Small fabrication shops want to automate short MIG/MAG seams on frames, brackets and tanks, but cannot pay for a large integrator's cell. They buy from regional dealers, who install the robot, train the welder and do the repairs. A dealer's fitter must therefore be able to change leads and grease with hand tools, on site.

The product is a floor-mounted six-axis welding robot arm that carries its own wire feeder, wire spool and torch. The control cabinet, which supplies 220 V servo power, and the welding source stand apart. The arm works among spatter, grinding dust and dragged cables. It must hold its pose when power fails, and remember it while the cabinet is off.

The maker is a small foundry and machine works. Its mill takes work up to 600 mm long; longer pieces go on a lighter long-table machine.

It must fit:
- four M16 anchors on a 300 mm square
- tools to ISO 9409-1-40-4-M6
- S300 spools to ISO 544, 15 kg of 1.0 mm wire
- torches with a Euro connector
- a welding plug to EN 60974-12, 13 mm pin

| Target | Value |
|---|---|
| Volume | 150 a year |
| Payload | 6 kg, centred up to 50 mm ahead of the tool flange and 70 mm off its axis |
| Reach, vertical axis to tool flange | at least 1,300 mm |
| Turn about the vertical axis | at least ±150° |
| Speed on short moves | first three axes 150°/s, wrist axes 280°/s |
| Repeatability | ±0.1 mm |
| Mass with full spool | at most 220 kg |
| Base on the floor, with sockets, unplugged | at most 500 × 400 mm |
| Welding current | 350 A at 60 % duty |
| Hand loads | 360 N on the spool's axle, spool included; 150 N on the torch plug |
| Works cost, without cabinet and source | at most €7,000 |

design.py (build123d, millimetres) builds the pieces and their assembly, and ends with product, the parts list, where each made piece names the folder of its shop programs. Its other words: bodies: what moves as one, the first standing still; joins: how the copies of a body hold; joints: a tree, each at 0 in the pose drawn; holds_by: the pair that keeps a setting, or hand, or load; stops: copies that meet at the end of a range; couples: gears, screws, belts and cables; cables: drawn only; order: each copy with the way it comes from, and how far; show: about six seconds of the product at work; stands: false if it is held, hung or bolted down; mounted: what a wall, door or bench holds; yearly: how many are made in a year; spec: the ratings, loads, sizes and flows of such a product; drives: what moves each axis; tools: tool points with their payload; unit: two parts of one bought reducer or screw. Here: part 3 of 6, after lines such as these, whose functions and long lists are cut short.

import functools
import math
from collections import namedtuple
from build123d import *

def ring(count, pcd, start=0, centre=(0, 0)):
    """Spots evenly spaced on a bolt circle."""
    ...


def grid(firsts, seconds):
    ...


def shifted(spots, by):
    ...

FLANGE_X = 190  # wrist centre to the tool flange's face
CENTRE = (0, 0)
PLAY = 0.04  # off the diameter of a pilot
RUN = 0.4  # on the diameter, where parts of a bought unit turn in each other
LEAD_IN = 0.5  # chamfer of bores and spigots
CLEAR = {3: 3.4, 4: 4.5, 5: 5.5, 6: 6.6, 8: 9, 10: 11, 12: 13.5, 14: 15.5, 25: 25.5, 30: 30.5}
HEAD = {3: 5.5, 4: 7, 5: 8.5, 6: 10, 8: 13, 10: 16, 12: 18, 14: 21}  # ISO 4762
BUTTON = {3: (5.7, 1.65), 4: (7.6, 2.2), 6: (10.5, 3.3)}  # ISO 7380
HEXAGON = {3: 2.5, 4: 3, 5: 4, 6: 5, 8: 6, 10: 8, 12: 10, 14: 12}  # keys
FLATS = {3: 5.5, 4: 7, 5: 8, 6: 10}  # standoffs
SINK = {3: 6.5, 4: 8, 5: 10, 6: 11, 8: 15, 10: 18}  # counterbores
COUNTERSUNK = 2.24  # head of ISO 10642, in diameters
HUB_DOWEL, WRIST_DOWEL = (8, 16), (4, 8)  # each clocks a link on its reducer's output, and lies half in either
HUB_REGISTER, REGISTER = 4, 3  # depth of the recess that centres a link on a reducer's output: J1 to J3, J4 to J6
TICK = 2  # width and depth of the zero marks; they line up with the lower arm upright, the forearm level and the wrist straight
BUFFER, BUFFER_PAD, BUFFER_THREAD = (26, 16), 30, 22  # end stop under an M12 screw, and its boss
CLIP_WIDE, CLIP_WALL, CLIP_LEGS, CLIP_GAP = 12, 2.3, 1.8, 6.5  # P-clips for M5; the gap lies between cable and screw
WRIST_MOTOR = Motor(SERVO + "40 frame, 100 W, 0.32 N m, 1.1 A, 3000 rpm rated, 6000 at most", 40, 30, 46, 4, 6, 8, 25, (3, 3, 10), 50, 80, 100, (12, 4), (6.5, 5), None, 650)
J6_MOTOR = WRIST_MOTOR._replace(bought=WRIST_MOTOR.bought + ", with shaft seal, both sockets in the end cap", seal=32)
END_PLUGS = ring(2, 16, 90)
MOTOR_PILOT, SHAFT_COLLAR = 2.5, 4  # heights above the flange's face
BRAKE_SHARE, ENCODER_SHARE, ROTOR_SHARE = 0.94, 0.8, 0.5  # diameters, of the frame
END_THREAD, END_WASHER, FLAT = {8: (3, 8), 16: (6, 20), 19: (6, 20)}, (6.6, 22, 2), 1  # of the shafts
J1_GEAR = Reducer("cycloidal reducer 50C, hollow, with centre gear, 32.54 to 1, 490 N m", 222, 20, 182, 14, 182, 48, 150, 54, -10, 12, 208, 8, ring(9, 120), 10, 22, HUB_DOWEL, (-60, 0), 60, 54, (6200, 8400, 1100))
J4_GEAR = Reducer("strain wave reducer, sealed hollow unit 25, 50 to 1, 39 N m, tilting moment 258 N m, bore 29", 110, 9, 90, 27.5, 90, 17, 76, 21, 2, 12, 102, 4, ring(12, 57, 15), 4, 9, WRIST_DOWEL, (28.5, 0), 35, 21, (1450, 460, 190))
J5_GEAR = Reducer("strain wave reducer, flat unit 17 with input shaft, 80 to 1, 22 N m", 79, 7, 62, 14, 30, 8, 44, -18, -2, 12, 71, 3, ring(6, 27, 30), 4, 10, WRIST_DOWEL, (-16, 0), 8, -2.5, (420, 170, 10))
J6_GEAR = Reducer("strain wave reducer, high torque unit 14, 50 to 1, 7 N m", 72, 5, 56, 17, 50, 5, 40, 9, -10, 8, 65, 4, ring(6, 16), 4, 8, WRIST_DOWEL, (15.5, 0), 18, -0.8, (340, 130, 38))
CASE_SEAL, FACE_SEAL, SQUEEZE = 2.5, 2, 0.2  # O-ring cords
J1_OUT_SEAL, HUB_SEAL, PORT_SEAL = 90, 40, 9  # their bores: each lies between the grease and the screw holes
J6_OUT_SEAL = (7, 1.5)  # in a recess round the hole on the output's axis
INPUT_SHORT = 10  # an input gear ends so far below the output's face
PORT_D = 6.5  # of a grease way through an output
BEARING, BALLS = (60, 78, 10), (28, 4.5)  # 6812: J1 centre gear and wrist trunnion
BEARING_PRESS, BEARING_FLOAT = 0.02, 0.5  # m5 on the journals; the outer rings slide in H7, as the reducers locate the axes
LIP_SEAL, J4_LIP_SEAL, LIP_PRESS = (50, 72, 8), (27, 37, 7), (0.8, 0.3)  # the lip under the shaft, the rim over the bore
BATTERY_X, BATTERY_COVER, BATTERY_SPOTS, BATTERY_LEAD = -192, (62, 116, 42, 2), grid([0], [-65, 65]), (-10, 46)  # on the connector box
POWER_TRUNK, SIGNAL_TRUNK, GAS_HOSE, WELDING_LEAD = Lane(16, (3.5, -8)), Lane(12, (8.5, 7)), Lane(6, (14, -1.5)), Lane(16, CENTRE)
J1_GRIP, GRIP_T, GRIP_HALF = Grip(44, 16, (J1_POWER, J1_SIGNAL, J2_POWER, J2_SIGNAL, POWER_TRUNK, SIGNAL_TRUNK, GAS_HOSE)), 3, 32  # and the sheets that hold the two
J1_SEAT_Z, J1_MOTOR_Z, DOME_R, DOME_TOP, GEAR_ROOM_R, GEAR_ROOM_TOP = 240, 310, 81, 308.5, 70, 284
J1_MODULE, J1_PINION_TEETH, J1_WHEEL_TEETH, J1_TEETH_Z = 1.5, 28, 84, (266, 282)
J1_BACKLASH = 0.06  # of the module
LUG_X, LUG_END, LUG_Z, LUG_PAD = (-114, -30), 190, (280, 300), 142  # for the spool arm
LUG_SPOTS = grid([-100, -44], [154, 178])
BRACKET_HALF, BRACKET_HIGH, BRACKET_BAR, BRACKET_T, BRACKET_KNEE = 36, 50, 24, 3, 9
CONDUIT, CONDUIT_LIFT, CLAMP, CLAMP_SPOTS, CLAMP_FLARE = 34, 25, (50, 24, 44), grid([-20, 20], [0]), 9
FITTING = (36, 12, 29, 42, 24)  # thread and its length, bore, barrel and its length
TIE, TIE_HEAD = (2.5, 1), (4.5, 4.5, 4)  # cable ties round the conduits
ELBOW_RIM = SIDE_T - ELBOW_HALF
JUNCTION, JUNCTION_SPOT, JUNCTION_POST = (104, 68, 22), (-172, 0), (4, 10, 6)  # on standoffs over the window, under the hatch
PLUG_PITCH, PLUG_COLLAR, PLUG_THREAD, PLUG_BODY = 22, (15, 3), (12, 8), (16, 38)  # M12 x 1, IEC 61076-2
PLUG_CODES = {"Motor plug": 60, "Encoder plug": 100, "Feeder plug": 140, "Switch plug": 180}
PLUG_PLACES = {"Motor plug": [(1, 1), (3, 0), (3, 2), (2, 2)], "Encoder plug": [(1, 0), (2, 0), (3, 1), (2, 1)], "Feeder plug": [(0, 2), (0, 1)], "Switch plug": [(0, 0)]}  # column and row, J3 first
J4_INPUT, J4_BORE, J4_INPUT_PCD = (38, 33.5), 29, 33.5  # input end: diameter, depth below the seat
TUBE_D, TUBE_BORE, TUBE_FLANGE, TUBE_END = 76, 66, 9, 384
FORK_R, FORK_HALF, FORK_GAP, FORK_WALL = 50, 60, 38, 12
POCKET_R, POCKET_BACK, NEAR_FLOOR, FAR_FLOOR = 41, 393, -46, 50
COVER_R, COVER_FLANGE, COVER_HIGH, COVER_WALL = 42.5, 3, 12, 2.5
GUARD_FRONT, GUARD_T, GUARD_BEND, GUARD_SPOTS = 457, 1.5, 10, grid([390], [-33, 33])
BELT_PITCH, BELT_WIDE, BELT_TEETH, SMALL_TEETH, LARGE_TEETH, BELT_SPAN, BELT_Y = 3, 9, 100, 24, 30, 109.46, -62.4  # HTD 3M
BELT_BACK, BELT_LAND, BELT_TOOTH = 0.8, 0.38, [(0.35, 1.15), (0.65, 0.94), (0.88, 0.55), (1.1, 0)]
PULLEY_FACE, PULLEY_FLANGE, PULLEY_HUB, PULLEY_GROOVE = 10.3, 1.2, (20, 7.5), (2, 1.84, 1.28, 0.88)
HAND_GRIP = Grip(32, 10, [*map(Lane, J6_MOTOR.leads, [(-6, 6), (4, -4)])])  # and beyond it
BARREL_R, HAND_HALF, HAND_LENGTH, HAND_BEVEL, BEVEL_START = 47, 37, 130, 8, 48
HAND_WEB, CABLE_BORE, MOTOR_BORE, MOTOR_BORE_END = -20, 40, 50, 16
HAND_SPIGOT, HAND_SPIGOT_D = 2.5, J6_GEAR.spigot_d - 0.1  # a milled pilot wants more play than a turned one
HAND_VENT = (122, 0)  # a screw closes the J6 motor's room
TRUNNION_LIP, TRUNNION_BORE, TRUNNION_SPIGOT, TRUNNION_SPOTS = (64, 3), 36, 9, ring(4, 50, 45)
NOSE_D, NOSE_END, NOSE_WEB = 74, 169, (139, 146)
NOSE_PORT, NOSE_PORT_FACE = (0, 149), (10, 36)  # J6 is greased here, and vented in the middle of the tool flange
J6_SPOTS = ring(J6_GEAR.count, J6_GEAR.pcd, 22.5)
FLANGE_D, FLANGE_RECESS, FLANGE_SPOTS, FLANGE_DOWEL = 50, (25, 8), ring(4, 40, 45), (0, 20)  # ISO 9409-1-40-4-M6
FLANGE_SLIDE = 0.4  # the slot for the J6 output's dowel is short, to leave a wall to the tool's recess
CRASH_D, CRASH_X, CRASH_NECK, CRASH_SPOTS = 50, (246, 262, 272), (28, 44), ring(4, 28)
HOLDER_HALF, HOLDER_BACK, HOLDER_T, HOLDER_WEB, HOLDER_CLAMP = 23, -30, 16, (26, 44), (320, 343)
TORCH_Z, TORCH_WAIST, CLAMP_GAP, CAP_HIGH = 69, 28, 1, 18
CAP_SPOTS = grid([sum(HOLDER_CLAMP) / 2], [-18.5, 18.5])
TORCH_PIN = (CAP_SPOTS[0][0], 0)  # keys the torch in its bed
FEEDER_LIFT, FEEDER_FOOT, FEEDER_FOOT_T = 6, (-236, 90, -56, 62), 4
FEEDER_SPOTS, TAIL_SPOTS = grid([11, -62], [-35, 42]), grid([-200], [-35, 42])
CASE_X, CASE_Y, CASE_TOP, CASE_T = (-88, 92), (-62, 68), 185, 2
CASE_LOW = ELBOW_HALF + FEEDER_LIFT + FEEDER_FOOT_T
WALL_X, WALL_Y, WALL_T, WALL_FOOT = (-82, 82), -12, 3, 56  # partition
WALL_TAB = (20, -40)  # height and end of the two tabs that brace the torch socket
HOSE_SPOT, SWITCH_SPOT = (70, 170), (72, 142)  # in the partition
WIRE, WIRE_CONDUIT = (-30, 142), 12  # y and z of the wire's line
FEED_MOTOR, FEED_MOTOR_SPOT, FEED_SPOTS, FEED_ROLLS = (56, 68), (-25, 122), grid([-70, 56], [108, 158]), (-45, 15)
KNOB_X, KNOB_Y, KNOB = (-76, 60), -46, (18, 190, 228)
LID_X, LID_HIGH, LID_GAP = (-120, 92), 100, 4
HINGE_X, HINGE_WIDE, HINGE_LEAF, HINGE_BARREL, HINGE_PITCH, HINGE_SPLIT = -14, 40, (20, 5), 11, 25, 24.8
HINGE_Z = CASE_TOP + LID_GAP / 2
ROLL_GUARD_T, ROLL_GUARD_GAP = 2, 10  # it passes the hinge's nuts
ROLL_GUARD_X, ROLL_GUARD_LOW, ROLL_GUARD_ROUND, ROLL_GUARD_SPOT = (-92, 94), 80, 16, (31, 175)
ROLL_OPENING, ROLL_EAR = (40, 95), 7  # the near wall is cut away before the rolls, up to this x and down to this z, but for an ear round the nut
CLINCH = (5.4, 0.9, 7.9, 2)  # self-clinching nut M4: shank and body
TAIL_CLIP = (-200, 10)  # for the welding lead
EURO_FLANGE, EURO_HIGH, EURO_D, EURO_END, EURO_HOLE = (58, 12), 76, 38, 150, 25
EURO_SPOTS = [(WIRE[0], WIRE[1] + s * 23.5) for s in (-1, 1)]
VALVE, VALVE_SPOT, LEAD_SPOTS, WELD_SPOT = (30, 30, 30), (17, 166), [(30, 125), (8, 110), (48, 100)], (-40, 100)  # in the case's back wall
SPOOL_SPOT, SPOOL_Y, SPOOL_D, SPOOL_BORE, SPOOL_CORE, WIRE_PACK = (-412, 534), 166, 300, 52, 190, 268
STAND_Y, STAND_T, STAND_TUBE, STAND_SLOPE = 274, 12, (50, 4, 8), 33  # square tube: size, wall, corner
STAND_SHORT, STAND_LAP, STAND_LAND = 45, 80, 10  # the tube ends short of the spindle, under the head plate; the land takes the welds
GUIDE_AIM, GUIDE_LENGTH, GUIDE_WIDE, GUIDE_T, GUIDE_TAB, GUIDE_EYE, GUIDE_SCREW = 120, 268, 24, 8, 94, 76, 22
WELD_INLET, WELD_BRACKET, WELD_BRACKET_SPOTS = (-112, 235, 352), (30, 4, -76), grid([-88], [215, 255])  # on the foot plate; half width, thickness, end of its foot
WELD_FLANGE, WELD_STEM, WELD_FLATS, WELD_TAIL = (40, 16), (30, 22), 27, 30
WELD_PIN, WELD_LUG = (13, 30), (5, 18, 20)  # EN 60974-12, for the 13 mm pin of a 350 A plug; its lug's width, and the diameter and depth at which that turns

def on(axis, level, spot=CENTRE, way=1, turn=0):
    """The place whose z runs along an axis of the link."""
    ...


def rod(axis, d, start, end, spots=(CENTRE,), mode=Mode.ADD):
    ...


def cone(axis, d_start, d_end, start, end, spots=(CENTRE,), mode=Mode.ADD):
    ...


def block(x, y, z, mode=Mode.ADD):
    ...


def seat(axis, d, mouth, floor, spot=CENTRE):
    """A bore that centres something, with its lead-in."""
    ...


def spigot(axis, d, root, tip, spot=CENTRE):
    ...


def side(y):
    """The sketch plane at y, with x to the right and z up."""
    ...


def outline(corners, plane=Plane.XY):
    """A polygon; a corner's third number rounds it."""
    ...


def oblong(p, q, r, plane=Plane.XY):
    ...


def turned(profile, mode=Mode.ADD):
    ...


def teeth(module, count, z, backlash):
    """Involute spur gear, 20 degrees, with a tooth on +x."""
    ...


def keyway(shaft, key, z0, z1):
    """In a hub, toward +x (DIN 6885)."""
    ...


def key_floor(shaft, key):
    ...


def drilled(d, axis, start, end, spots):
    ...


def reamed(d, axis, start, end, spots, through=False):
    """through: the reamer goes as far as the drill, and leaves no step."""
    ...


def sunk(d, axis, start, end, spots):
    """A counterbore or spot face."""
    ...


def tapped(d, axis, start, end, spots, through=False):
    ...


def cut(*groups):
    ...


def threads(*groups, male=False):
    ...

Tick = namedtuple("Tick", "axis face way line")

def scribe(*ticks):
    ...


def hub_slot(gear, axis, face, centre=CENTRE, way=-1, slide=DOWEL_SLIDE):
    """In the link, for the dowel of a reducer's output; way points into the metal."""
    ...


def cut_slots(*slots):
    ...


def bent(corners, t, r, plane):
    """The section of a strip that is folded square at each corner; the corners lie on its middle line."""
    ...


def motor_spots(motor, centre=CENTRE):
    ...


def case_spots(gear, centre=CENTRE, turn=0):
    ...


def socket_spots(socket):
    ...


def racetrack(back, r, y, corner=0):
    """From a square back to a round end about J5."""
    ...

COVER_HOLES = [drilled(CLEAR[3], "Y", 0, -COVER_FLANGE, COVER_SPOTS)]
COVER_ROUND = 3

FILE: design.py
def make_wrist_cover():
    """y = 0 lies on the fork's cheek."""
    with BuildPart() as cover:
        extrude(racetrack(TUBE_END, COVER_R, 0, 4), COVER_HIGH, dir=(0, -1, 0))
        fillet(cover.edges().group_by(Axis.Y)[0], COVER_ROUND)
        extrude(racetrack(TUBE_END, FORK_R, 0, 2), COVER_FLANGE, dir=(0, -1, 0))
        extrude(racetrack(TUBE_END + COVER_WALL + 1, COVER_R - COVER_WALL - 1, 0, 6.5), COVER_HIGH - COVER_WALL, dir=(0, -1, 0), mode=Mode.SUBTRACT)
        cut(*COVER_HOLES)
    return cover.part


GUARD_HALF, GUARD_BACK = FORK_GAP - 0.5, TUBE_END + 1


def make_motor_guard():
    """Keeps spatter off the J5 motor."""
    z, x = FORK_R + GUARD_T / 2, GUARD_FRONT - GUARD_T / 2
    with BuildPart() as guard:
        extrude(bent([(GUARD_BACK, z), (x, z), (x, -z), (GUARD_BACK, -z)], GUARD_T, GUARD_BEND, side(0)), GUARD_HALF, both=True)
        cut(drilled(CLEAR[3], "Z", -2 * z, 2 * z, GUARD_SPOTS))
    return guard.part


# ================================================================ wrist; origin at its centre, x along J6
J5_OUT_Y = NEAR_FLOOR - J5_GEAR.out
HAND_HOLES = [drilled(CLEAR[4], "Y", J5_OUT_Y, HAND_WEB, J5_GEAR.out_spots), tapped(4, "Y", HAND_HALF, HAND_HALF - 10, TRUNNION_SPOTS),
              tapped(4, "X", HAND_LENGTH, HAND_LENGTH - 13, J6_SPOTS), sunk(MOTOR_BORE, "X", HAND_LENGTH + HAND_SPIGOT, MOTOR_BORE_END, [CENTRE]),
              tapped(4, "Z", HAND_HALF, MOTOR_BORE / 2 - 1, [HAND_VENT], True)]
HAND_SLOT = hub_slot(J5_GEAR, "Y", J5_OUT_Y, way=1)
HAND_TICK = Tick("Y", -HAND_HALF, 1, grid([BARREL_R, FORK_R + 8], [0]))
J5_ROOM = J5_GEAR.spigot_d + 3


def hand_outline(length):
    with BuildSketch(side(0)) as sketch:
        Circle(BARREL_R)
        Rectangle(length, 2 * HAND_HALF, align=(Align.MIN, Align.CENTER))
        fillet([v for v in sketch.vertices() if 0 < v.X < BARREL_R], 20)
    return sketch.sketch


def make_wrist_body():
    with BuildPart() as body:
        extrude(hand_outline(HAND_LENGTH), HAND_HALF, both=True)
        for y, z in grid([-1, 1], [-1, 1]):  # bevels, which run out before the barrel
            edge, depth = z * (HAND_HALF + 1), HAND_BEVEL + 1
            extrude(outline([(y * HAND_HALF, edge - z * depth), (y * HAND_HALF, edge), (y * (HAND_HALF - depth), edge)], Plane.YZ.offset(BEVEL_START)), HAND_LENGTH, dir=(1, 0, 0), mode=Mode.SUBTRACT)
            cone("Y", 2 * depth, 0, y * HAND_HALF, y * (HAND_HALF - depth), [(BEVEL_START, edge)], Mode.SUBTRACT)
        spigot("X", HAND_SPIGOT_D, HAND_LENGTH, HAND_LENGTH + HAND_SPIGOT)
        rod("Y", J5_ROOM, -HAND_HALF, J5_OUT_Y - REGISTER, mode=Mode.SUBTRACT)
        seat("Y", J5_GEAR.out_d, J5_OUT_Y - REGISTER, J5_OUT_Y)
        seat("Y", CABLE_BORE, HAND_HALF, HAND_WEB)
        cut(*HAND_HOLES)
        cut_slots(HAND_SLOT)
        scribe(HAND_TICK)
    return body.part


TRUNNION_END = FAR_FLOOR - HAND_HALF + TRUNNION_LIP[1]
TRUNNION_PROFILE = [(HAND_GRIP.hole, -TRUNNION_SPIGOT, LEAD_IN), (CABLE_BORE - 0.4, -TRUNNION_SPIGOT, LEAD_IN), (CABLE_BORE - 0.4, 0), (BEARING[0] + BEARING_PRESS, 0, LEAD_IN),
                    (BEARING[0] + BEARING_PRESS, FAR_FLOOR - HAND_HALF), (TRUNNION_LIP[0], FAR_FLOOR - HAND_HALF), (TRUNNION_LIP[0], TRUNNION_END, LEAD_IN), (TRUNNION_BORE, TRUNNION_END, 2),
                    (TRUNNION_BORE, GRIP_T - TRUNNION_SPIGOT), (HAND_GRIP.hole, GRIP_T - TRUNNION_SPIGOT)]
TRUNNION_HOLES = [drilled(CLEAR[4], "Z", TRUNNION_END, 0, TRUNNION_SPOTS), sunk(SINK[4], "Z", TRUNNION_END, TRUNNION_END - 4, TRUNNION_SPOTS)]


def make_trunnion():
    """The far journal of J5; the J6 cables pass through it, and their clamp sits in its inner lip. Its spigot has play, so that the bearing centres it before it is screwed tight."""
    with BuildPart() as trunnion:
        turned(TRUNNION_PROFILE)
        cut(*TRUNNION_HOLES)
    return trunnion.part


NOSE_PROFILE = [(J6_GEAR.spigot_d, HAND_LENGTH, LEAD_IN), (NOSE_D, HAND_LENGTH, LEAD_IN), (NOSE_D, NOSE_END, LEAD_IN), (J6_GEAR.spigot_d, NOSE_END, LEAD_IN), (J6_GEAR.spigot_d, NOSE_WEB[1]),
                (J6_MOTOR.pilot, NOSE_WEB[1]), (J6_MOTOR.pilot, NOSE_WEB[0], LEAD_IN), (J6_GEAR.spigot_d, NOSE_WEB[0])]
NOSE_HOLES = [drilled(CLEAR[4], "Z", NOSE_END, HAND_LENGTH, J6_SPOTS), drilled(CLEAR[4], "Z", NOSE_WEB[1], NOSE_WEB[0], motor_spots(J6_MOTOR)),
              sunk(NOSE_PORT_FACE[0], "X", NOSE_D / 2, NOSE_PORT_FACE[1], [NOSE_PORT]), tapped(4, "X", NOSE_PORT_FACE[1], J6_GEAR.spigot_d / 2 - 1, [NOSE_PORT], True)]
NOSE_TICK = Tick("Z", NOSE_END, -1, grid([NOSE_D / 2 - 3, NOSE_D / 2 + TICK], [0]))


def make_wrist_nose():
    """Centres the J6 motor behind its web and the reducer before it."""
    with BuildPart() as nose:
        turned(NOSE_PROFILE)
        cut(*NOSE_HOLES)
        scribe(NOSE_TICK)
    return nose.part


J6_OUT_X = NOSE_END + J6_GEAR.out
FLANGE_FLOOR = FLANGE_X - FLANGE_RECESS[1]
FLANGE_PROFILE = [(0, J6_OUT_X), (J6_GEAR.out_d, J6_OUT_X), (J6_GEAR.out_d, J6_OUT_X - REGISTER, LEAD_IN), (FLANGE_D, J6_OUT_X - REGISTER, LEAD_IN), (FLANGE_D, FLANGE_X, LEAD_IN),
                  (FLANGE_RECESS[0], FLANGE_X, LEAD_IN), (FLANGE_RECESS[0], FLANGE_FLOOR), (0, FLANGE_FLOOR)]
FLANGE_HOLES = [drilled(CLEAR[4], "Z", FLANGE_FLOOR, J6_OUT_X, J6_GEAR.out_spots), tapped(6, "Z", FLANGE_X, J6_OUT_X - REGISTER, FLANGE_SPOTS, True), reamed(6, "Z", FLANGE_X, J6_OUT_X - REGISTER, [FLANGE_DOWEL], True),
                tapped(4, "Z", FLANGE_FLOOR, J6_OUT_X, [CENTRE], True)]
FLANGE_SLOT = hub_slot(J6_GEAR, "Z", J6_OUT_X, way=1, slide=FLANGE_SLIDE)

FLANGE_TICK = Tick("Z", J6_OUT_X - REGISTER, 1, grid([FLANGE_D / 2 - TICK, FLANGE_D / 2 + TICK], [0]))


def make_tool_flange():
    """ISO 9409-1-40-4-M6."""
    with BuildPart() as flange:
        turned(FLANGE_PROFILE)
        cut(*FLANGE_HOLES)
        cut_slots(FLANGE_SLOT)
        scribe(FLANGE_TICK)
    return flange.part


HOLDER_X, HOLDER_TOP, HOLDER_BED = CRASH_X[2], TORCH_Z - CLAMP_GAP / 2, TORCH_Z - TORCH_WAIST / 2
TORCH_PIN_SEAT = 5
HOLDER_HOLES = [drilled(CLEAR[5], "X", HOLDER_X + HOLDER_T, HOLDER_X, CRASH_SPOTS), sunk(SINK[5], "X", HOLDER_X + HOLDER_T, HOLDER_X + HOLDER_T - 5, CRASH_SPOTS),
                tapped(4, "Z", HOLDER_TOP, HOLDER_TOP - 11, CAP_SPOTS), reamed(WRIST_DOWEL[0], "Z", HOLDER_BED + 1, HOLDER_BED - TORCH_PIN_SEAT, [TORCH_PIN], True)]
CAP_HOLES = [drilled(CLEAR[4], "Z", TORCH_Z + CAP_HIGH, TORCH_Z, CAP_SPOTS), sunk(SINK[4], "Z", TORCH_Z + CAP_HIGH, TORCH_Z + 7, CAP_SPOTS)]


def holder_outline():
    (back, front), (x0, x1), face = HOLDER_WEB, HOLDER_CLAMP, HOLDER_X + HOLDER_T
    return outline([(HOLDER_X, HOLDER_BACK, 3), (face, HOLDER_BACK, 3), (face, back, 6.5), (x1, back, 3), (x1, HOLDER_TOP), (x0, HOLDER_TOP), (x0, front, 6.5), (HOLDER_X, front, 6)], side(0))


def make_torch_holder():
    with BuildPart() as holder:
        extrude(holder_outline(), HOLDER_HALF, both=True)
        rod("X", TORCH_WAIST, *HOLDER_CLAMP, [(0, TORCH_Z)], Mode.SUBTRACT)
        cut(*HOLDER_HOLES)
    return holder.part


def make_torch_cap():
    low, top = TORCH_Z + CLAMP_GAP / 2, TORCH_Z + CAP_HIGH
    with BuildPart() as cap:
        extrude(outline([(-HOLDER_HALF, low), (HOLDER_HALF, low), (HOLDER_HALF, low + 6.5), (13, top - 4, 2), (6, top, 8), (-6, top, 8), (-13, top - 4, 2), (-HOLDER_HALF, low + 6.5)], Plane.YZ.offset(HOLDER_CLAMP[0])),
                HOLDER_CLAMP[1] - HOLDER_CLAMP[0], dir=(1, 0, 0))
        rod("X", TORCH_WAIST, *HOLDER_CLAMP, [(0, TORCH_Z)], Mode.SUBTRACT)
        cut(*CAP_HOLES)
    return cap.part


# ================================================================ wire feeder
FOOT_TAPS = [tapped(5, "Z", FEEDER_FOOT_T, 0, [TAIL_CLIP], True)]


def make_feeder_foot():
    with BuildPart() as foot:
        extrude(oblong(FEEDER_FOOT[:2], FEEDER_FOOT[2:], 8), FEEDER_FOOT_T)
        extrude(oblong((TAIL_SPOTS[0][0] + 20, CASE_X[0] - 10), (FEEDER_FOOT[2] + 25, FEEDER_FOOT[3] - 25), 12), FEEDER_FOOT_T, mode=Mode.SUBTRACT)
        cut(drilled(CLEAR[6], "Z", 0, FEEDER_FOOT_T, FEEDER_SPOTS + TAIL_SPOTS), *FOOT_TAPS)
    return foot.part


CASE_RELIEF = 3 * CASE_T  # at each corner of the floor
CASE_GAP = 0.7
CASE_HOLES = [drilled(CLEAR[6], "Z", CASE_LOW, CASE_LOW + CASE_T, FEEDER_SPOTS),
              drilled(EURO_HOLE, "X", CASE_X[1], CASE_X[1] - CASE_T, [WIRE]), drilled(CLEAR[4], "X", CASE_X[1], CASE_X[1] - CASE_T, EURO_SPOTS),
              drilled(12, "X", CASE_X[0], CASE_X[0] + CASE_T, LEAD_SPOTS), drilled(10.2, "X", CASE_X[0], CASE_X[0] + CASE_T, [VALVE_SPOT, WIRE]),
              drilled(CLEAR[25], "X", CASE_X[0], CASE_X[0] + CASE_T, [WELD_SPOT]), drilled(CLINCH[0], "Y", CASE_Y[0], CASE_Y[0] + CASE_T, [ROLL_GUARD_SPOT])]
ROLL_GUARD_FOLD = CASE_TOP - ROLL_GUARD_T  # where its bend begins


def roll_opening():
    """What the near wall lacks: the way to the rolls, and room for the guard's bend."""
    (front, low), (x, z), back, end, top = ROLL_OPENING, ROLL_GUARD_SPOT, CASE_X[0] - 1, CASE_X[1] + 1, CASE_TOP + 1
    return outline([(back, low), (front, low, 6), (front, z - ROLL_EAR, 3), (x - ROLL_EAR, z - ROLL_EAR, ROLL_EAR), (x - ROLL_EAR, ROLL_GUARD_FOLD, 3), (end, ROLL_GUARD_FOLD), (end, top), (back, top)], side(CASE_Y[0]))


def make_feeder_case():
    """A tray with four sides folded up; the end walls stand between the long ones."""
    (x0, x1), (y0, y1), t = CASE_X, CASE_Y, CASE_T
    z, inset = CASE_LOW + t / 2, t + CASE_GAP
    with BuildPart() as case:
        with BuildPart():
            extrude(bent([(y0 + t / 2, CASE_TOP), (y0 + t / 2, z), (y1 - t / 2, z), (y1 - t / 2, CASE_TOP)], t, t, Plane.YZ.offset(x0)), x1 - x0, dir=(1, 0, 0))
            for x in CASE_X:
                block((x - CASE_RELIEF, x + CASE_RELIEF), (y0, y1), (CASE_LOW, CASE_LOW + CASE_RELIEF), Mode.SUBTRACT)
        with BuildPart():
            extrude(bent([(x0 + t / 2, CASE_TOP), (x0 + t / 2, z), (x1 - t / 2, z), (x1 - t / 2, CASE_TOP)], t, t, side(y0 + inset)), y1 - y0 - 2 * inset, dir=(0, 1, 0))
            for y in CASE_Y:
                block((x0, x1), (y - CASE_RELIEF, y + CASE_RELIEF), (CASE_LOW, CASE_LOW + CASE_RELIEF), Mode.SUBTRACT)
        extrude(roll_opening(), t, dir=(0, 1, 0), mode=Mode.SUBTRACT)
        cut(*CASE_HOLES)
    return case.part


HINGE_SPOTS = grid([HINGE_X - HINGE_PITCH / 2, HINGE_X + HINGE_PITCH / 2], [HINGE_PITCH / 2])  # from the hinge's axis
WALL_LOW, WALL_FRONT = CASE_LOW + CASE_T, CASE_X[1] - CASE_T
WALL_SPOTS = [spot for spot in FEEDER_SPOTS if spot[1] > 0]
WALL_HOLES = [drilled(FEED_MOTOR[0] + 2, "Y", WALL_Y, WALL_Y - WALL_T, [FEED_MOTOR_SPOT]), drilled(CLEAR[5], "Y", WALL_Y, WALL_Y - WALL_T, FEED_SPOTS),
              drilled(CLEAR[4], "Y", WALL_Y, WALL_Y - WALL_T, [(x, HINGE_Z - z) for x, z in HINGE_SPOTS]), drilled(12, "Y", WALL_Y, WALL_Y - WALL_T, [HOSE_SPOT, SWITCH_SPOT]),
              drilled(CLEAR[6], "Z", WALL_LOW, WALL_LOW + WALL_T, WALL_SPOTS), drilled(CLEAR[4], "X", WALL_FRONT, WALL_FRONT - WALL_T, EURO_SPOTS)]


def make_feeder_partition():
    """Carries the feed unit; its tabs take the torch cable's pull off the case's front wall."""
    x, y, z = WALL_FRONT - WALL_T / 2, WALL_Y - WALL_T / 2, WALL_LOW + WALL_T / 2
    with BuildPart() as wall:
        extrude(bent([(y, CASE_TOP), (y, z), (WALL_FOOT, z)], WALL_T, WALL_T, Plane.YZ.offset(WALL_X[0])), WALL_X[1] - WALL_X[0], dir=(1, 0, 0))
        for _, level in EURO_SPOTS:
            extrude(bent([(WALL_X[1] - 2, y), (x, y), (x, WALL_TAB[1])], WALL_T, WALL_T, Plane.XY.offset(level)), WALL_TAB[0] / 2, both=True)
        cut(*WALL_HOLES)
    return wall.part


def make_feeder_lid():
    """It folds down over the feed motor; y runs up from the hinge's axis."""
    top = LID_GAP / 2 + LID_HIGH
    with BuildPart() as lid:
        extrude(oblong(LID_X, (LID_GAP / 2, top), 4), CASE_T)
        cut(drilled(CLEAR[4], "Z", 0, CASE_T, HINGE_SPOTS), drilled(6, "Z", 0, CASE_T, grid([LID_X[0] + 7, LID_X[1] - 7], [top - 12])))
    return lid.part


ROLL_GUARD_Y = CASE_Y[0] - ROLL_GUARD_T  # of its skirt's outer face
ROLL_GUARD_BEND = (ROLL_GUARD_X[0] + ROLL_GUARD_ROUND + ROLL_GUARD_T, ROLL_GUARD_X[1])
ROLL_GUARD_HOLES = [drilled(KNOB[0] + 2, "Z", CASE_TOP, CASE_TOP + ROLL_GUARD_T, grid(KNOB_X, [KNOB_Y])), drilled(CLEAR[4], "Y", ROLL_GUARD_Y, CASE_Y[0], [ROLL_GUARD_SPOT])]


def make_roll_guard():
    """Covers the rolls and the live wire from above and from the side; one screw holds it, and it lifts off over the knobs."""
    t, (left, right), (start, end) = ROLL_GUARD_T, ROLL_GUARD_X, ROLL_GUARD_BEND
    y, z, near, far = ROLL_GUARD_Y + t / 2, CASE_TOP + t / 2, CASE_Y[0] + t, WALL_Y - ROLL_GUARD_GAP
    with BuildPart() as guard:
        extrude(bent([(y, z - 3 * t), (y, z), (y + 3 * t, z)], t, t, Plane.YZ.offset(start)), end - start, dir=(1, 0, 0))
        extrude(outline([(left, near, 2), (right, near), (right, far, 2), (left, far, 2)], Plane.XY.offset(CASE_TOP)), t, dir=(0, 0, 1))
        extrude(outline([(left, ROLL_GUARD_LOW, 2), (right, ROLL_GUARD_LOW, 2), (right, ROLL_GUARD_FOLD), (left, ROLL_GUARD_FOLD, ROLL_GUARD_ROUND)], side(ROLL_GUARD_Y)), t, dir=(0, 1, 0))
        cut(*ROLL_GUARD_HOLES)
    return guard.part


# ================================================================ spool holder: a square tube, MAG welded between a foot plate and a head plate
STAND_LOW, STAND_MIDDLE = LUG_Z[1] + STAND_T, STAND_Y + STAND_T + STAND_TUBE[0] / 2
STAND_RISE = (SPOOL_SPOT[1] - STAND_LOW) / math.sin(math.radians(STAND_SLOPE))  # along the tube, from its foot to the spindle
STAND_X = SPOOL_SPOT[0] + STAND_RISE * math.cos(math.radians(STAND_SLOPE))
STAND_LENGTH = STAND_RISE - STAND_SHORT
STAND_AT, HEAD_AT = Pos(STAND_X, STAND_MIDDLE, STAND_LOW) * Rot(0, STAND_SLOPE - 90, 0), on("Y", STAND_Y + STAND_T, SPOOL_SPOT, -1, -STAND_SLOPE)
STAND_HOLES = [drilled(CLEAR[10], "Z", 0, STAND_T, LUG_SPOTS), tapped(6, "Z", 0, STAND_T, WELD_BRACKET_SPOTS, True)]
HEAD_HOLES = [drilled(CLEAR[12], "Z", 0, STAND_T, [CENTRE]), tapped(6, "Z", 0, STAND_T, ring(1, 2 * GUIDE_SCREW, GUIDE_AIM + STAND_SLOPE), True)]


def make_spool_arm():
    size, wall, corner = STAND_TUBE
    with BuildPart() as arm:
        with BuildSketch(Plane.XY.offset(-size)):
            RectangleRounded(size, size, corner)
            RectangleRounded(size - 2 * wall, size - 2 * wall, corner - wall, mode=Mode.SUBTRACT)
        extrude(amount=STAND_LENGTH + size)
        split(bisect_by=Plane.XY.rotated((0, 90 - STAND_SLOPE, 0)))
    return arm.part


def make_spool_arm_foot():
    reach, end = STAND_TUBE[0] / 2 / math.sin(math.radians(STAND_SLOPE)) + STAND_LAND, STAND_MIDDLE + STAND_TUBE[0] / 2 + STAND_LAND
    with BuildPart() as foot:
        extrude(outline([(LUG_X[0], LUG_PAD + 1, 6), (LUG_X[1], LUG_PAD + 1, 6), (STAND_X + reach, LUG_END, 30), (STAND_X + reach, end, 8), (STAND_X - reach, end, 8), (STAND_X - reach, LUG_END, 30)]), STAND_T)
        cut(*STAND_HOLES)
    return foot.part


def make_spool_arm_head():
    """x runs from the spindle down the tube."""
    half = STAND_TUBE[0] / 2 + STAND_LAND
    with BuildPart() as head:
        extrude(outline([(-half, -half, 25), (STAND_SHORT + STAND_LAP, -half, 8), (STAND_SHORT + STAND_LAP, half, 8), (-half, half, 25)]), STAND_T)
        cut(*HEAD_HOLES)
    return head.part


WELD_AT = on("X", WELD_INLET[0], WELD_INLET[1:], -1)
WELD_BRACKET_HOLES = [drilled(CLEAR[6], "Z", STAND_LOW, STAND_LOW + WELD_BRACKET[1], WELD_BRACKET_SPOTS)]


def terminal_hole():
    """Its two flats take the twist that locks the plug."""
    with BuildSketch(Plane(WELD_AT)) as hole:
        Circle(CLEAR[WELD_STEM[0]] / 2)
        Rectangle(WELD_FLATS + RUN / 2, WELD_FLANGE[0], mode=Mode.INTERSECT)
    return hole.sketch


def make_terminal_bracket():
    (face, y, z), (half, t, end) = WELD_INLET, WELD_BRACKET
    with BuildPart() as bracket:
        extrude(bent([(face + t / 2, z + half), (face + t / 2, STAND_LOW + t / 2), (end, STAND_LOW + t / 2)], t, t, side(y)), half, both=True)
        extrude(terminal_hole(), t, dir=(1, 0, 0), mode=Mode.SUBTRACT)
        cut(*WELD_BRACKET_HOLES)
    return bracket.part


GUIDE_AT = on("Y", STAND_Y + STAND_T + GUIDE_T, SPOOL_SPOT, -1, GUIDE_AIM)
GUIDE_TAIL, GUIDE_BEND = 16, 12
GUIDE_HOLES = [drilled(CLEAR[12], "Z", 0, GUIDE_T, [CENTRE]), drilled(CLEAR[6], "Z", 0, GUIDE_T, [(GUIDE_SCREW, 0)])]
GUIDE_TAPS = [tapped(10, "X", GUIDE_LENGTH, GUIDE_LENGTH - GUIDE_T, [(0, GUIDE_EYE)], True)]


def make_wire_guide():
    """x runs out from the spool's axis; the tab reaches over the spool."""
    t = GUIDE_T
    with BuildPart() as guide:
        extrude(bent([(-GUIDE_TAIL, t / 2), (GUIDE_LENGTH - t / 2, t / 2), (GUIDE_LENGTH - t / 2, GUIDE_TAB)], t, GUIDE_BEND, side(0)), GUIDE_WIDE / 2, both=True)
        cut(*GUIDE_HOLES, *GUIDE_TAPS)
    return guide.part


# ================================================================ bought: fasteners, seals and bearings
def hexagon(flats, start, end, mode=Mode.ADD):
    with BuildSketch(Plane.XY.offset(start)) as sketch:
        RegularPolygon(flats / 2, 6, major_radius=False, rotation=30)
    extrude(sketch.sketch, end - start, mode=mode)


def ring_cut(inner, outer, z0, z1):
    turned([(inner, z0), (outer, z0), (outer, z1), (inner, z1)], Mode.SUBTRACT)


@functools.cache
def make_screw(standard, d, length):
    shank = [(0, -length), (d, -length, min(0.12 * d, 0.6)), (d, 0)]
    with BuildPart() as screw:
        if standard == "ISO4762":
            turned([*shank, (HEAD[d], 0), (HEAD[d], d, 0.08 * d), (0, d)])
            hexagon(HEXAGON[d], 0.45 * d, d, Mode.SUBTRACT)
        elif standard == "ISO10642":
            turned([*shank[:2], (d, (1 - COUNTERSUNK) * d / 2), (COUNTERSUNK * d, 0), (0, 0)])
            hexagon(0.6 * d, -0.45 * d, 0, Mode.SUBTRACT)
        elif standard == "ISO7380":
            head, high = BUTTON[d]
            turned([*shank, (head, 0), (head, 0.15 * high), (0.9 * head, 0.4 * high), (0.7 * head, 0.75 * high), (0.4 * head, high), (0, high)])
            hexagon(0.6 * d, 0.3 * high, high, Mode.SUBTRACT)
        else:
            turned([*shank, (0, 0)])
            hexagon(d / 2, -d / 2, 0, Mode.SUBTRACT)
    return screw.part


def make_nut(d, flats, high):
    with BuildPart() as nut:
        hexagon(flats, 0, high)
        turned([(d, 0), (1.16 * flats, 0, 0.06 * flats), (1.16 * flats, high, 0.06 * flats), (d, high)], Mode.INTERSECT)
    return nut.part


LOCK_NUT = (4, 7, 3.2, 5)  # ISO 10511: thread, flats, height of the hexagon and over the insert


def make_lock_nut():
    d, flats, body, high = LOCK_NUT
    with BuildPart() as nut:
        add(make_nut(d, flats, body))
        turned([(d, body), (flats - 0.4, body), (flats - 0.4, high, LEAD_IN), (d, high)])
    return nut.part


TERMINAL_T, TERMINAL_LONG = 1, 18


def make_ring_terminal():
    """Its barrel points to -x."""
    with BuildPart() as terminal:
        turned([(6.4, 0), (12, 0), (12, TERMINAL_T), (6.4, TERMINAL_T)])
        block((-5, -12), (-2.5, 2.5), (0, TERMINAL_T))
        rod("X", 5, -10, -TERMINAL_LONG, [(0, 2.5)])
    return terminal.part


def make_washer(bore, outside, high):
    with BuildPart() as washer:
        turned([(bore, 0), (outside, 0), (outside, high), (bore, high)])
    return washer.part


def make_dowel(d, length):
    with BuildPart() as dowel:
        turned([(0, 0), (d, 0, d / 10), (d, length, d / 10), (0, length)])
    return dowel.part


def make_clinch_nut():
    shank, deep, body, high = CLINCH
    with BuildPart() as nut:
        turned([(4, -deep), (shank, -deep), (shank, 0), (body, 0), (body, high), (4, high)])
    return nut.part


def make_buffer():
    """A polyurethane tyre, bonded on a steel sleeve that the screw clamps."""
    d, high = BUFFER
    with BuildPart() as buffer:
        turned([(12.2, 0), (d, 0, 0.5), (d, high, 0.5), (12.2, high)])
    return buffer.part


def make_tube_plug():
    size, wall, corner = STAND_TUBE
    with BuildPart() as plug:
        extrude(oblong(*[(-size / 2, size / 2)] * 2, corner), 5)
        fillet(plug.edges().group_by(Axis.Z)[-1], 2)
        for inset, mode in ((wall, Mode.ADD), (wall + 2, Mode.SUBTRACT)):
            extrude(oblong(*[(inset - size / 2, size / 2 - inset)] * 2, corner - inset), -17, mode=mode)
    return plug.part


def standoff_threads(d, length, stud):
    return threads(tapped(d, "Z", 0, -stud, [CENTRE]), male=True) + threads(tapped(d, "Z", length, length - 2 * d, [CENTRE]))


def make_standoff(d, length, stud):
    with BuildPart() as standoff:
        hexagon(FLATS[d], 0, length)
        spigot("Z", d, 0, -stud)
        rod("Z", d, length - 2 * d, length, mode=Mode.SUBTRACT)
    return standoff.part


def make_key(key):
    """DIN 6885 A; z = 0 lies on the keyway's floor."""
    with BuildPart() as bar:
        with BuildSketch():
            SlotOverall(key[2], key[0])
        extrude(amount=key[1])
    return bar.part


def key_at(shaft, key, end):
    """In a shaft along z that ends at end; the key faces +x."""
    return Location(Plane((key_floor(shaft, key), 0, end - 3 - key[2] / 2), x_dir=(0, 0, 1), z_dir=(1, 0, 0)))


def make_o_ring(bore, cord):
    with BuildPart() as seal:
        Torus((bore + cord) / 2, cord / 2)
    return seal.part


def face_groove(bore, z, spot=CENTRE):
    """For an O-ring in a face that looks along +z."""
    with BuildSketch(Plane.XY.offset(z)) as groove:
        with Locations(spot):
            Circle(bore / 2 + 1.35 * FACE_SEAL)
            Circle(bore / 2, mode=Mode.SUBTRACT)
    extrude(groove.sketch, (SQUEEZE - 1) * FACE_SEAL, mode=Mode.SUBTRACT)


FACE_SEAL_AT = Pos(0, 0, (SQUEEZE - 0.5) * FACE_SEAL)


def make_lip_seal(shaft, outside, wide):
    """Its open side, +z, faces the grease."""
    shaft, outside, rim = shaft - LIP_PRESS[0], outside + LIP_PRESS[1], (outside - shaft) / 4
    with BuildPart() as seal:
        turned([(shaft + 3.5, 0), (outside, 0, 0.8), (outside, wide, 0.8), (outside - rim, wide), (outside - rim, 2.2), (shaft + 5, 2.2), (shaft + 6, wide - 0.4), (shaft + 3.6, wide - 0.4), (shaft, wide - 2.2), (shaft + 3.2, 2.2)])
    return seal.part


BALL_CIRCLE = (BEARING[0] + BEARING[1]) / 2


def make_bearing_ring(d):
    lip = BALL_CIRCLE + math.copysign(0.6 * BALLS[1], d - BALL_CIRCLE)
    with BuildPart() as race:
        turned([(d, 0, 0.4), (lip, 0), (lip, BEARING[2]), (d, BEARING[2], 0.4)])
        with Locations((0, 0, BEARING[2] / 2)):
            Torus(BALL_CIRCLE / 2, 0.52 * BALLS[1], mode=Mode.SUBTRACT)
    return race.part


def make_bearing_balls():
    middle = BEARING[2] / 2
    with BuildPart() as balls:
        turned([(BALL_CIRCLE - 1.6, middle - 1), (BALL_CIRCLE + 1.6, middle - 1), (BALL_CIRCLE + 1.6, middle + 2.7), (BALL_CIRCLE - 1.6, middle + 2.7)])
        with Locations(*[(*spot, middle) for spot in ring(BALLS[0], BALL_CIRCLE)]):
            Sphere(BALLS[1] / 2)
    return balls.part


NIPPLE_THREAD = tapped(6, "Z", 0, -5.5, [CENTRE])


def make_grease_nipple():
    """DIN 71412 A."""
    with BuildPart() as nipple:
        turned([(0, NIPPLE_THREAD.end), (6, NIPPLE_THREAD.end, 0.6), (6, 3), (4.9, 4.4), (4.9, 5.8), (6.5, 6.8), (6.5, 7.9), (3.2, 10.5), (0, 10.5)])
        hexagon(7, 0, 3)
        rod("Z", 2.5, NIPPLE_THREAD.end, 3, mode=Mode.SUBTRACT)
    return nipple.part


# ================================================================ bought: servo motors; z = 0 is the flange's face, the shaft points up
def rotor_profile(motor, more=0):
    collar, drum_d = motor.shaft + 4 + more, ROTOR_SHARE * motor.frame + more
    front, back, tail = -motor.flange - 4 + more, 8 - motor.stator - more, -motor.brake - 6 - more
    return [(0, tail), (motor.shaft + more, tail), (motor.shaft + more, back), (drum_d, back), (drum_d, front), (collar, front), (collar, SHAFT_COLLAR), (0, SHAFT_COLLAR)]


def flange_holes(motor):
    spots = motor_spots(motor)
    return tapped(motor.screw, "Z", 0, -motor.flange, spots, True) if motor.frame == WRIST_MOTOR.frame else drilled(CLEAR[motor.screw], "Z", 0, -motor.flange, spots)


def make_stator(motor):
    half, notch = motor.frame / 2, motor_spots(motor)[0][0] - HEAD[motor.screw] / 2 - 1
    with BuildPart() as stator:
        block((-half, half), (-half, half), (0, -motor.stator))
        rod("Z", motor.pcd + 2 * motor.screw + 4 * (motor.frame > WRIST_MOTOR.frame), 0, -motor.stator, mode=Mode.INTERSECT)
        for x, y in grid([-1, 1], [-1, 1]):
            extrude(oblong(sorted((x * notch, x * motor.frame)), sorted((y * notch, y * motor.frame)), motor.screw, Plane.XY.offset(-motor.stator)), motor.stator - motor.flange, mode=Mode.SUBTRACT)
        ribs = grid([-half, half], [-0.6 * notch, -0.2 * notch, 0.2 * notch, 0.6 * notch])
        rod("Z", motor.frame / 30, -2 * motor.flange, motor.flange - motor.stator, ribs + [rib[::-1] for rib in ribs], Mode.SUBTRACT)
        spigot("Z", motor.pilot - PLAY, 0, MOTOR_PILOT)
        turned(rotor_profile(motor, RUN), Mode.SUBTRACT)
        cut(flange_holes(motor))
        if motor.seal:
            face_groove(motor.seal, 0)
    return stator.part


def end_thread(motor):
    return [tapped(END_THREAD[motor.shaft][0], "Z", motor.reach, motor.reach - END_THREAD[motor.shaft][1], [CENTRE], True)] if motor.key else []


def make_rotor(motor):
    with BuildPart() as rotor:
        turned(rotor_profile(motor))
        spigot("Z", motor.shaft, SHAFT_COLLAR, motor.reach)
        cut(*end_thread(motor))
        if motor.key:
            add(key_at(motor.shaft, motor.key, motor.reach) * make_key(motor.key), mode=Mode.SUBTRACT)
        else:
            flat = (motor.shaft / 2 - FLAT, motor.shaft)
            block(flat, (-motor.shaft, motor.shaft), (10, motor.reach), Mode.SUBTRACT)
            block((-motor.shaft, motor.shaft), flat, (10, motor.reach), Mode.SUBTRACT)
    return rotor.part


def plugs(motor):
    """The mouths of the power plug and of the encoder's plug, with z outward: on the sides of brake and encoder, or both in the end cap."""
    if motor is J6_MOTOR:
        return [on("Z", -motor.length - motor.plug[1], spot, -1) for spot in END_PLUGS]
    return [on("X", share * motor.frame / 2 + motor.plug[1], (0, -(front + back) / 2)) for share, front, back in ((BRAKE_SHARE, motor.stator, motor.brake), (ENCODER_SHARE, motor.brake, motor.length))]


def motor_cap(motor, share, front, back):
    d, high = motor.plug
    with BuildPart() as cap:
        turned([(0, -front), (share * motor.frame, -front), (share * motor.frame, -back, motor.frame / 30), (0, -back)])
        for mouth in plugs(motor):
            if front < min(-mouth.position.Z, motor.length) <= back:
                with Locations(mouth):
                    Cylinder(0.4 * d, high + 3, align=(Align.CENTER, Align.CENTER, Align.MAX))
                    Cylinder(d / 2, 0.6 * high, align=(Align.CENTER, Align.CENTER, Align.MAX))
        turned(rotor_profile(motor, RUN), Mode.SUBTRACT)
    return cap.part


def make_brake(motor):
    return motor_cap(motor, BRAKE_SHARE, motor.stator, motor.brake)


def make_encoder(motor):
    return motor_cap(motor, ENCODER_SHARE, motor.brake, motor.length)


# ================================================================ bought: reducers
def case_seal(gear):
    """The bore and the place of the O-ring on the spigot of a reducer that is open at its input."""
    return gear.spigot_d - 2 * (1 - SQUEEZE) * CASE_SEAL, Pos(0, 0, -gear.spigot / 2)


def make_reducer_case(gear):
    foot = gear.foot - math.copysign(RUN / 2, gear.out)
    with BuildPart() as case:
        spigot("Z", gear.spigot_d - PLAY, 0, -gear.spigot)
        turned([(0, 0), (gear.flange_d, 0), (gear.flange_d, gear.flange, LEAD_IN), (0, gear.flange)])
        spigot("Z", gear.body_d, 0, gear.body)
        rod("Z", gear.out_d + RUN, foot, gear.out, mode=Mode.SUBTRACT)
        rod("Z", gear.bore + RUN, -gear.spigot, gear.body, mode=Mode.SUBTRACT)
        cut(drilled(CLEAR[gear.screw], "Z", 0, gear.flange, case_spots(gear)))
        if gear not in (J4_GEAR, J5_GEAR):
            ring_cut(case_seal(gear)[0], gear.flange_d, -gear.spigot / 2 - 0.7 * CASE_SEAL, -gear.spigot / 2 + 0.7 * CASE_SEAL)
    return case.part


def output_threads(gear):
    return tapped(gear.out_screw, "Z", gear.out, gear.out - math.copysign(gear.thread, gear.out), gear.out_spots, True)


def make_reducer_output(gear, seal=None, ports=()):
    with BuildPart() as output:
        spigot("Z", gear.out_d - PLAY, gear.foot, gear.out)
        rod("Z", gear.bore + RUN, gear.foot, gear.bore_end, mode=Mode.SUBTRACT)
        cut(output_threads(gear))
        rod("Z", gear.dowel[0], gear.out - gear.dowel[1] / 2, gear.out + gear.dowel[1] / 2, [gear.dowel_spot], Mode.SUBTRACT)
        if seal:
            face_groove(seal, gear.out)
        for port in ports:
            rod("Z", PORT_D, gear.foot, gear.out, [port], Mode.SUBTRACT)
            if seal:
                face_groove(PORT_SEAL, gear.out, port)
            else:
                rod("Z", J6_OUT_SEAL[0] + 2 * J6_OUT_SEAL[1], gear.out - (1 - SQUEEZE) * J6_OUT_SEAL[1], gear.out, [port], Mode.SUBTRACT)
    return output.part


def make_centre_gear():
    """J1: the motor's pinion drives its wheel, and the cables pass through it."""
    low, high, shoulder = (J1_SEAT_Z - z for z in (J1_TEETH_Z[0] + 1, J1_TEETH_Z[1] - 1, GEAR_ROOM_TOP))
    with BuildPart() as gear:
        extrude(teeth(J1_MODULE, J1_WHEEL_TEETH, high, J1_BACKLASH), low - high, dir=(0, 0, 1))
        spigot("Z", J1_GEAR.bore, high, J1_GEAR.out - INPUT_SHORT)
        rod("Z", BEARING[0] + 4, high, shoulder)
        spigot("Z", BEARING[0] + BEARING_PRESS, shoulder, shoulder - BEARING[2])
        rod("Z", LIP_SEAL[0] + 2, shoulder - BEARING[2], J1_GEAR.out, mode=Mode.SUBTRACT)
    return gear.part


def make_input_gear(gear, motor, back):
    """Keyed to the shaft of a motor whose flange lies back behind the reducer's seat."""
    start, floor, end = SHAFT_COLLAR - back, motor.reach + 1 - back, gear.out - INPUT_SHORT
    hole = CLEAR[END_THREAD[motor.shaft][0]]
    with BuildPart() as shaft:
        turned([(motor.shaft, start, LEAD_IN), (gear.bore, start), (gear.bore, end, 1), (hole, end), (hole, floor), (motor.shaft, floor)])
        keyway(motor.shaft, motor.key, start, floor)
    return shaft.part


J4_INPUT_THREADS = tapped(3, "Z", -J4_INPUT[1], 5.2 - J4_INPUT[1], ring(6, J4_INPUT_PCD), True)


def make_j4_input_shaft():
    end, shoulder, top = -J4_INPUT[1], -J4_GEAR.spigot - RUN, J4_GEAR.out + 1
    with BuildPart() as shaft:
        turned([(J4_BORE, end, 0.3), (J4_INPUT[0] - PLAY, end), (J4_INPUT[0] - PLAY, shoulder), (J4_GEAR.bore, shoulder), (J4_GEAR.bore, top, LEAD_IN), (J4_BORE, top)])
        cut(J4_INPUT_THREADS)
    return shaft.part


J5_SHAFT_END = NEAR_FLOOR - BELT_Y + PULLEY_FACE / 2 + PULLEY_FLANGE


def make_j5_input_shaft():
    with BuildPart() as shaft:
        spigot("Z", J5_GEAR.bore, J5_GEAR.foot, J5_SHAFT_END)
        add(key_at(J5_GEAR.bore, WRIST_MOTOR.key, J5_SHAFT_END + 2) * make_key(WRIST_MOTOR.key), mode=Mode.SUBTRACT)
    return shaft.part


# ================================================================ bought: the J5 belt drive; the small pulley at the origin, the large one on +x
SMALL_R, LARGE_R = (count * BELT_PITCH / (2 * math.pi) for count in (SMALL_TEETH, LARGE_TEETH))
BELT_LEAN = math.asin((SMALL_R - LARGE_R) / BELT_SPAN)
BELT_RUN, BELT_WRAP = BELT_SPAN * math.cos(BELT_LEAN), LARGE_R * (math.pi - 2 * BELT_LEAN)


def belt_turn(s):
    """Where the belt's back looks, s along it from the top of the small pulley."""
    return math.pi / 2 - BELT_LEAN - min(max(s - BELT_RUN, 0), BELT_WRAP) / LARGE_R - max(s - 2 * BELT_RUN - BELT_WRAP, 0) / SMALL_R


def on_belt(s, out):
    share = min(s / BELT_RUN, 1, max(2 + (BELT_WRAP - s) / BELT_RUN, 0))
    r = SMALL_R + share * (LARGE_R - SMALL_R) + out
    return share * BELT_SPAN + r * math.cos(belt_turn(s)), r * math.sin(belt_turn(s))


def make_belt():
    tooth = [(-along, deep) for along, deep in BELT_TOOTH[::-1]] + BELT_TOOTH
    back = [on_belt(s, BELT_BACK) for s in (0, BELT_RUN, BELT_RUN + BELT_WRAP, 2 * BELT_RUN + BELT_WRAP)]
    with BuildPart() as belt:
        with BuildSketch():
            with BuildLine():
                Line(*back[:2])
                ThreePointArc(back[1], (BELT_SPAN + LARGE_R + BELT_BACK, 0), back[2])
                Line(*back[2:])
                ThreePointArc(back[3], (-SMALL_R - BELT_BACK, 0), back[0])
            make_face()
            Polygon(*[on_belt((k + 0.5) * BELT_PITCH + along, -BELT_LAND - deep) for k in range(BELT_TEETH) for along, deep in tooth][::-1], align=None, mode=Mode.SUBTRACT)
        extrude(amount=BELT_WIDE / 2, both=True)
    return belt.part


def pulley_thread(r, hub):
    z = -PULLEY_FACE / 2 - PULLEY_FLANGE - PULLEY_HUB[1] / 2 if hub else 0
    return tapped(4, "X", PULLEY_HUB[0] / 2 if hub else r, WRIST_MOTOR.shaft / 2, [(0, z)], True)


def make_pulley(count, r, hub):
    """z = 0 is the middle of its teeth; a set screw bears on the key. Only the one with a hub has flanges, so that the belt slides onto the other."""
    (mouth, floor, deep, corner), tip, half = PULLEY_GROOVE, r - BELT_LAND, PULLEY_FACE / 2
    end = half + PULLEY_FLANGE
    with BuildPart() as pulley:
        with BuildSketch():
            Circle(tip)
            with PolarLocations(tip, count):
                add(outline([(0.3, mouth / 2), (-deep, floor / 2, corner), (-deep, -floor / 2, corner), (0.3, -mouth / 2)]), mode=Mode.SUBTRACT)
        extrude(amount=half if hub else end, both=True)
        if hub:
            for way in (-1, 1):
                rod("Z", round(2 * r + 3), way * half, way * end)
            rod("Z", PULLEY_HUB[0], -end, -end - PULLEY_HUB[1])
        rod("Z", WRIST_MOTOR.shaft, -3 * end, end, mode=Mode.SUBTRACT)
        keyway(WRIST_MOTOR.shaft, WRIST_MOTOR.key, -3 * end, end)
        cut(pulley_thread(r, hub))
    return pulley.part


# ================================================================ bought: connectors and cable fittings; z = 0 is the seat
def make_socket(kind):
    (long, wide, high), (x, y) = kind.size, (size / 2 for size in kind.cut)
    floor = high - (18 if kind.pins else 8)
    with BuildPart() as socket:
        extrude(oblong((-long / 2, long / 2), (-wide / 2, wide / 2), 4), 5)
        extrude(oblong((9.5 - long / 2, long / 2 - 9.5), (-wide / 2, wide / 2), 4), high)
        block((2 - x, x - 2), (2 - y, y - 2), (0, -12))
        extrude(oblong((-x, x), (-y, y), 2, Plane.XY.offset(floor)), high - floor, mode=Mode.SUBTRACT)
        if kind.pins:
            rod("Z", 2.5, floor, floor + 10, kind.contacts)
        else:
            rod("Z", 1.6, floor, floor - 8, kind.contacts, Mode.SUBTRACT)
        for end in (9.5 - long / 2, long / 2 - 9.5):
            block((end - 3, end + 3), (-10, 10), (high - 12, high - 2))
        cut(drilled(CLEAR[4], "Z", 0, 5, socket_spots(kind)))
    return socket.part


def make_welding_terminal():
    (flange, high), (stem, long), (pin, deep), (lug, sweep, under) = WELD_FLANGE, WELD_STEM, WELD_PIN, WELD_LUG
    with BuildPart() as terminal:
        turned([(0, -WELD_TAIL), (sweep, -WELD_TAIL, 1), (sweep, -long), (stem, -long, 1), (stem, 0), (flange, 0), (flange, high, 2), (pin, high, LEAD_IN), (pin, high - deep), (0, high - deep)])
        for way in (-1, 1):
            block((way * WELD_FLATS / 2, way * stem), (-stem, stem), (-long, 0), Mode.SUBTRACT)
        block((-lug / 2, lug / 2), (0, sweep / 2), (high - under - lug, high), Mode.SUBTRACT)
        rod("Z", sweep, high - under, high - under - lug, mode=Mode.SUBTRACT)
    return terminal.part


Through = namedtuple("Through", "d thread flats high bore mouth")

UNION, GLAND, EYE = Through(10, 12, 14, 18, 4, 7), Through(25, 9, 30, 30, WELDING_LEAD.d, WELDING_LEAD.d + 1), Through(10, GUIDE_T, 19, 24, 3, WIRE_CONDUIT + RUN)
TERMINAL_NUT, GLAND_NUT = (WELD_STEM[0], 36, 8), (25, 32, 6)  # thread, flats, height


def make_feed_through(d, thread, flats, high, bore, mouth):
    with BuildPart() as union:
        turned([(bore, -thread), (d, -thread, 1), (d, 0), (flats - 1, 0), (flats - 1, high, 1), (mouth, high), (mouth, high / 2), (bore, high / 2)])
        hexagon(flats, 0, 5)
        rod("Z", max(bore, 1), 0, 5, mode=Mode.SUBTRACT)
    return union.part


def make_conduit_fitting():
    d, thread, bore, barrel, long = FITTING
    with BuildPart() as fitting:
        hexagon(barrel + 2, 0, 7)
        turned([(0, -thread), (d, -thread, 1), (d, 0), (barrel, 0), (barrel, long, 2), (0, long)])
        turned([(0, -thread), (bore, -thread), (bore, long / 2), (CONDUIT + RUN, long / 2), (CONDUIT + RUN, long), (0, long)], Mode.SUBTRACT)
    return fitting.part


CLAMP_TOP = BRACKET_HIGH - BRACKET_T
CLAMP_THREADS = tapped(4, "Z", CLAMP_TOP, CLAMP_TOP - 10, CLAMP_SPOTS, True)


def make_conduit_clamp():
    """Hangs under a bracket's bar; its waist grips in a corrugation, and its flared bore lets the conduit lean."""
    with BuildPart() as clamp:
        extrude(oblong((-CLAMP[0] / 2, CLAMP[0] / 2), (CLAMP_TOP - CLAMP[2], CLAMP_TOP), 1.5, side(0)), CLAMP[1] / 2, both=True)
        for way in (-1, 1):
            cone("Y", CONDUIT, CONDUIT + CLAMP_FLARE, 0, way * CLAMP[1] / 2, [(0, CONDUIT_LIFT)], Mode.SUBTRACT)
        cut(CLAMP_THREADS)
    return clamp.part


def make_harness_clamp(grip):
    """It is squeezed in the hole of a wall at z = 0, and grips each cable."""
    half, end, hole, seat_d = GRIP_T / 2, grip.long / 2, grip.hole, grip.hole + 0.6
    with BuildPart() as clamp:
        turned([(0, -end), (hole - 2, -end), (hole + 2, -half - 1), (hole + 2, -half), (seat_d, -half), (seat_d, half), (hole + 6, half), (hole + 6, end, 2), (0, end)])
        for lane in grip.lanes:
            rod("Z", lane.d, -end, end, [lane.spot], Mode.SUBTRACT)
    return clamp.part


def in_clip(d, along=0):
    """A point on the axis of the cable in a P-clip, whose screw stands at the origin."""
    return -d / 2 - CLIP_GAP, along, d / 2 + CLIP_WALL


def make_p_clip(d):
    x, _, z = in_clip(d)
    with BuildPart() as clip:
        extrude(outline([(x, -CLIP_WIDE / 2), (CLIP_WIDE / 2, -CLIP_WIDE / 2, 4.8), (CLIP_WIDE / 2, CLIP_WIDE / 2, 4.8), (x, CLIP_WIDE / 2)]), CLIP_LEGS)
        rod("Y", d + 2 * CLIP_WALL - 0.2, -CLIP_WIDE / 2, CLIP_WIDE / 2, [(x, z)])
        rod("Y", d, -CLIP_WIDE, CLIP_WIDE, [(x, z)], Mode.SUBTRACT)
        cut(drilled(5.3, "Z", 0, CLIP_LEGS, [CENTRE]))
    return clip.part


def make_cable_tie():
    """Drawn tight into a corrugation."""
    (wide, t), (long, across, high) = TIE, TIE_HEAD
    bore = CONDUIT - t
    with BuildPart() as tie:
        turned([(bore, -wide / 2), (bore + 2 * t, -wide / 2), (bore + 2 * t, wide / 2), (bore, wide / 2)])
        block((-bore / 2, -bore / 2 - high), (-long / 2, long / 2), (-across / 2, across / 2))
    return tie.part


def make_battery_cover():
    wide, long, high, wall = BATTERY_COVER
    with BuildPart() as cover:
        extrude(oblong((-wide / 2, wide / 2), (-long / 2, long / 2), 4), high)
        fillet(cover.edges().group_by(Axis.Z)[-1], 2)
        extrude(oblong((-wide / 4, wide / 4), (BATTERY_SPOTS[0][1] - 7, BATTERY_SPOTS[1][1] + 7), 6), wall + 1)
        extrude(oblong((wall - wide / 2, wide / 2 - wall), (wall - long / 2, long / 2 - wall), 4 - wall), high - wall, mode=Mode.SUBTRACT)
        cut(drilled(CLEAR[4], "Z", 0, wall + 1, BATTERY_SPOTS))
    return cover.part


def make_grommet(hole, bore, wall):
    with BuildPart() as grommet:
        turned([(bore, 2, 0.4), (hole + 4, 2, 0.8), (hole + 4, 0), (hole, 0), (hole, -wall), (hole + 1.6, -wall), (hole + 1.6, -wall - 0.6), (hole - 1, -wall - 2), (bore, -wall - 2)])
    return grommet.part


JUNCTION_LOW = ELBOW_RIM + JUNCTION_POST[1]
JUNCTION_TOP = JUNCTION_LOW + JUNCTION[2]
PLUG_SEAT = JUNCTION_TOP + PLUG_COLLAR[1]
PLUG_SPOTS = {name: shifted([((column - 1.5) * PLUG_PITCH, (row - 1) * PLUG_PITCH) for column, row in cells], JUNCTION_SPOT) for name, cells in PLUG_PLACES.items()}
JUNCTION_THREADS = tapped(PLUG_THREAD[0], "Y", PLUG_SEAT, PLUG_SEAT - PLUG_THREAD[1] - 1, sum(PLUG_SPOTS.values(), []), True)


def plug_keys(name):
    return [ring(1, 7, way * PLUG_CODES[name] / 2)[0] for way in (-1, 1)]
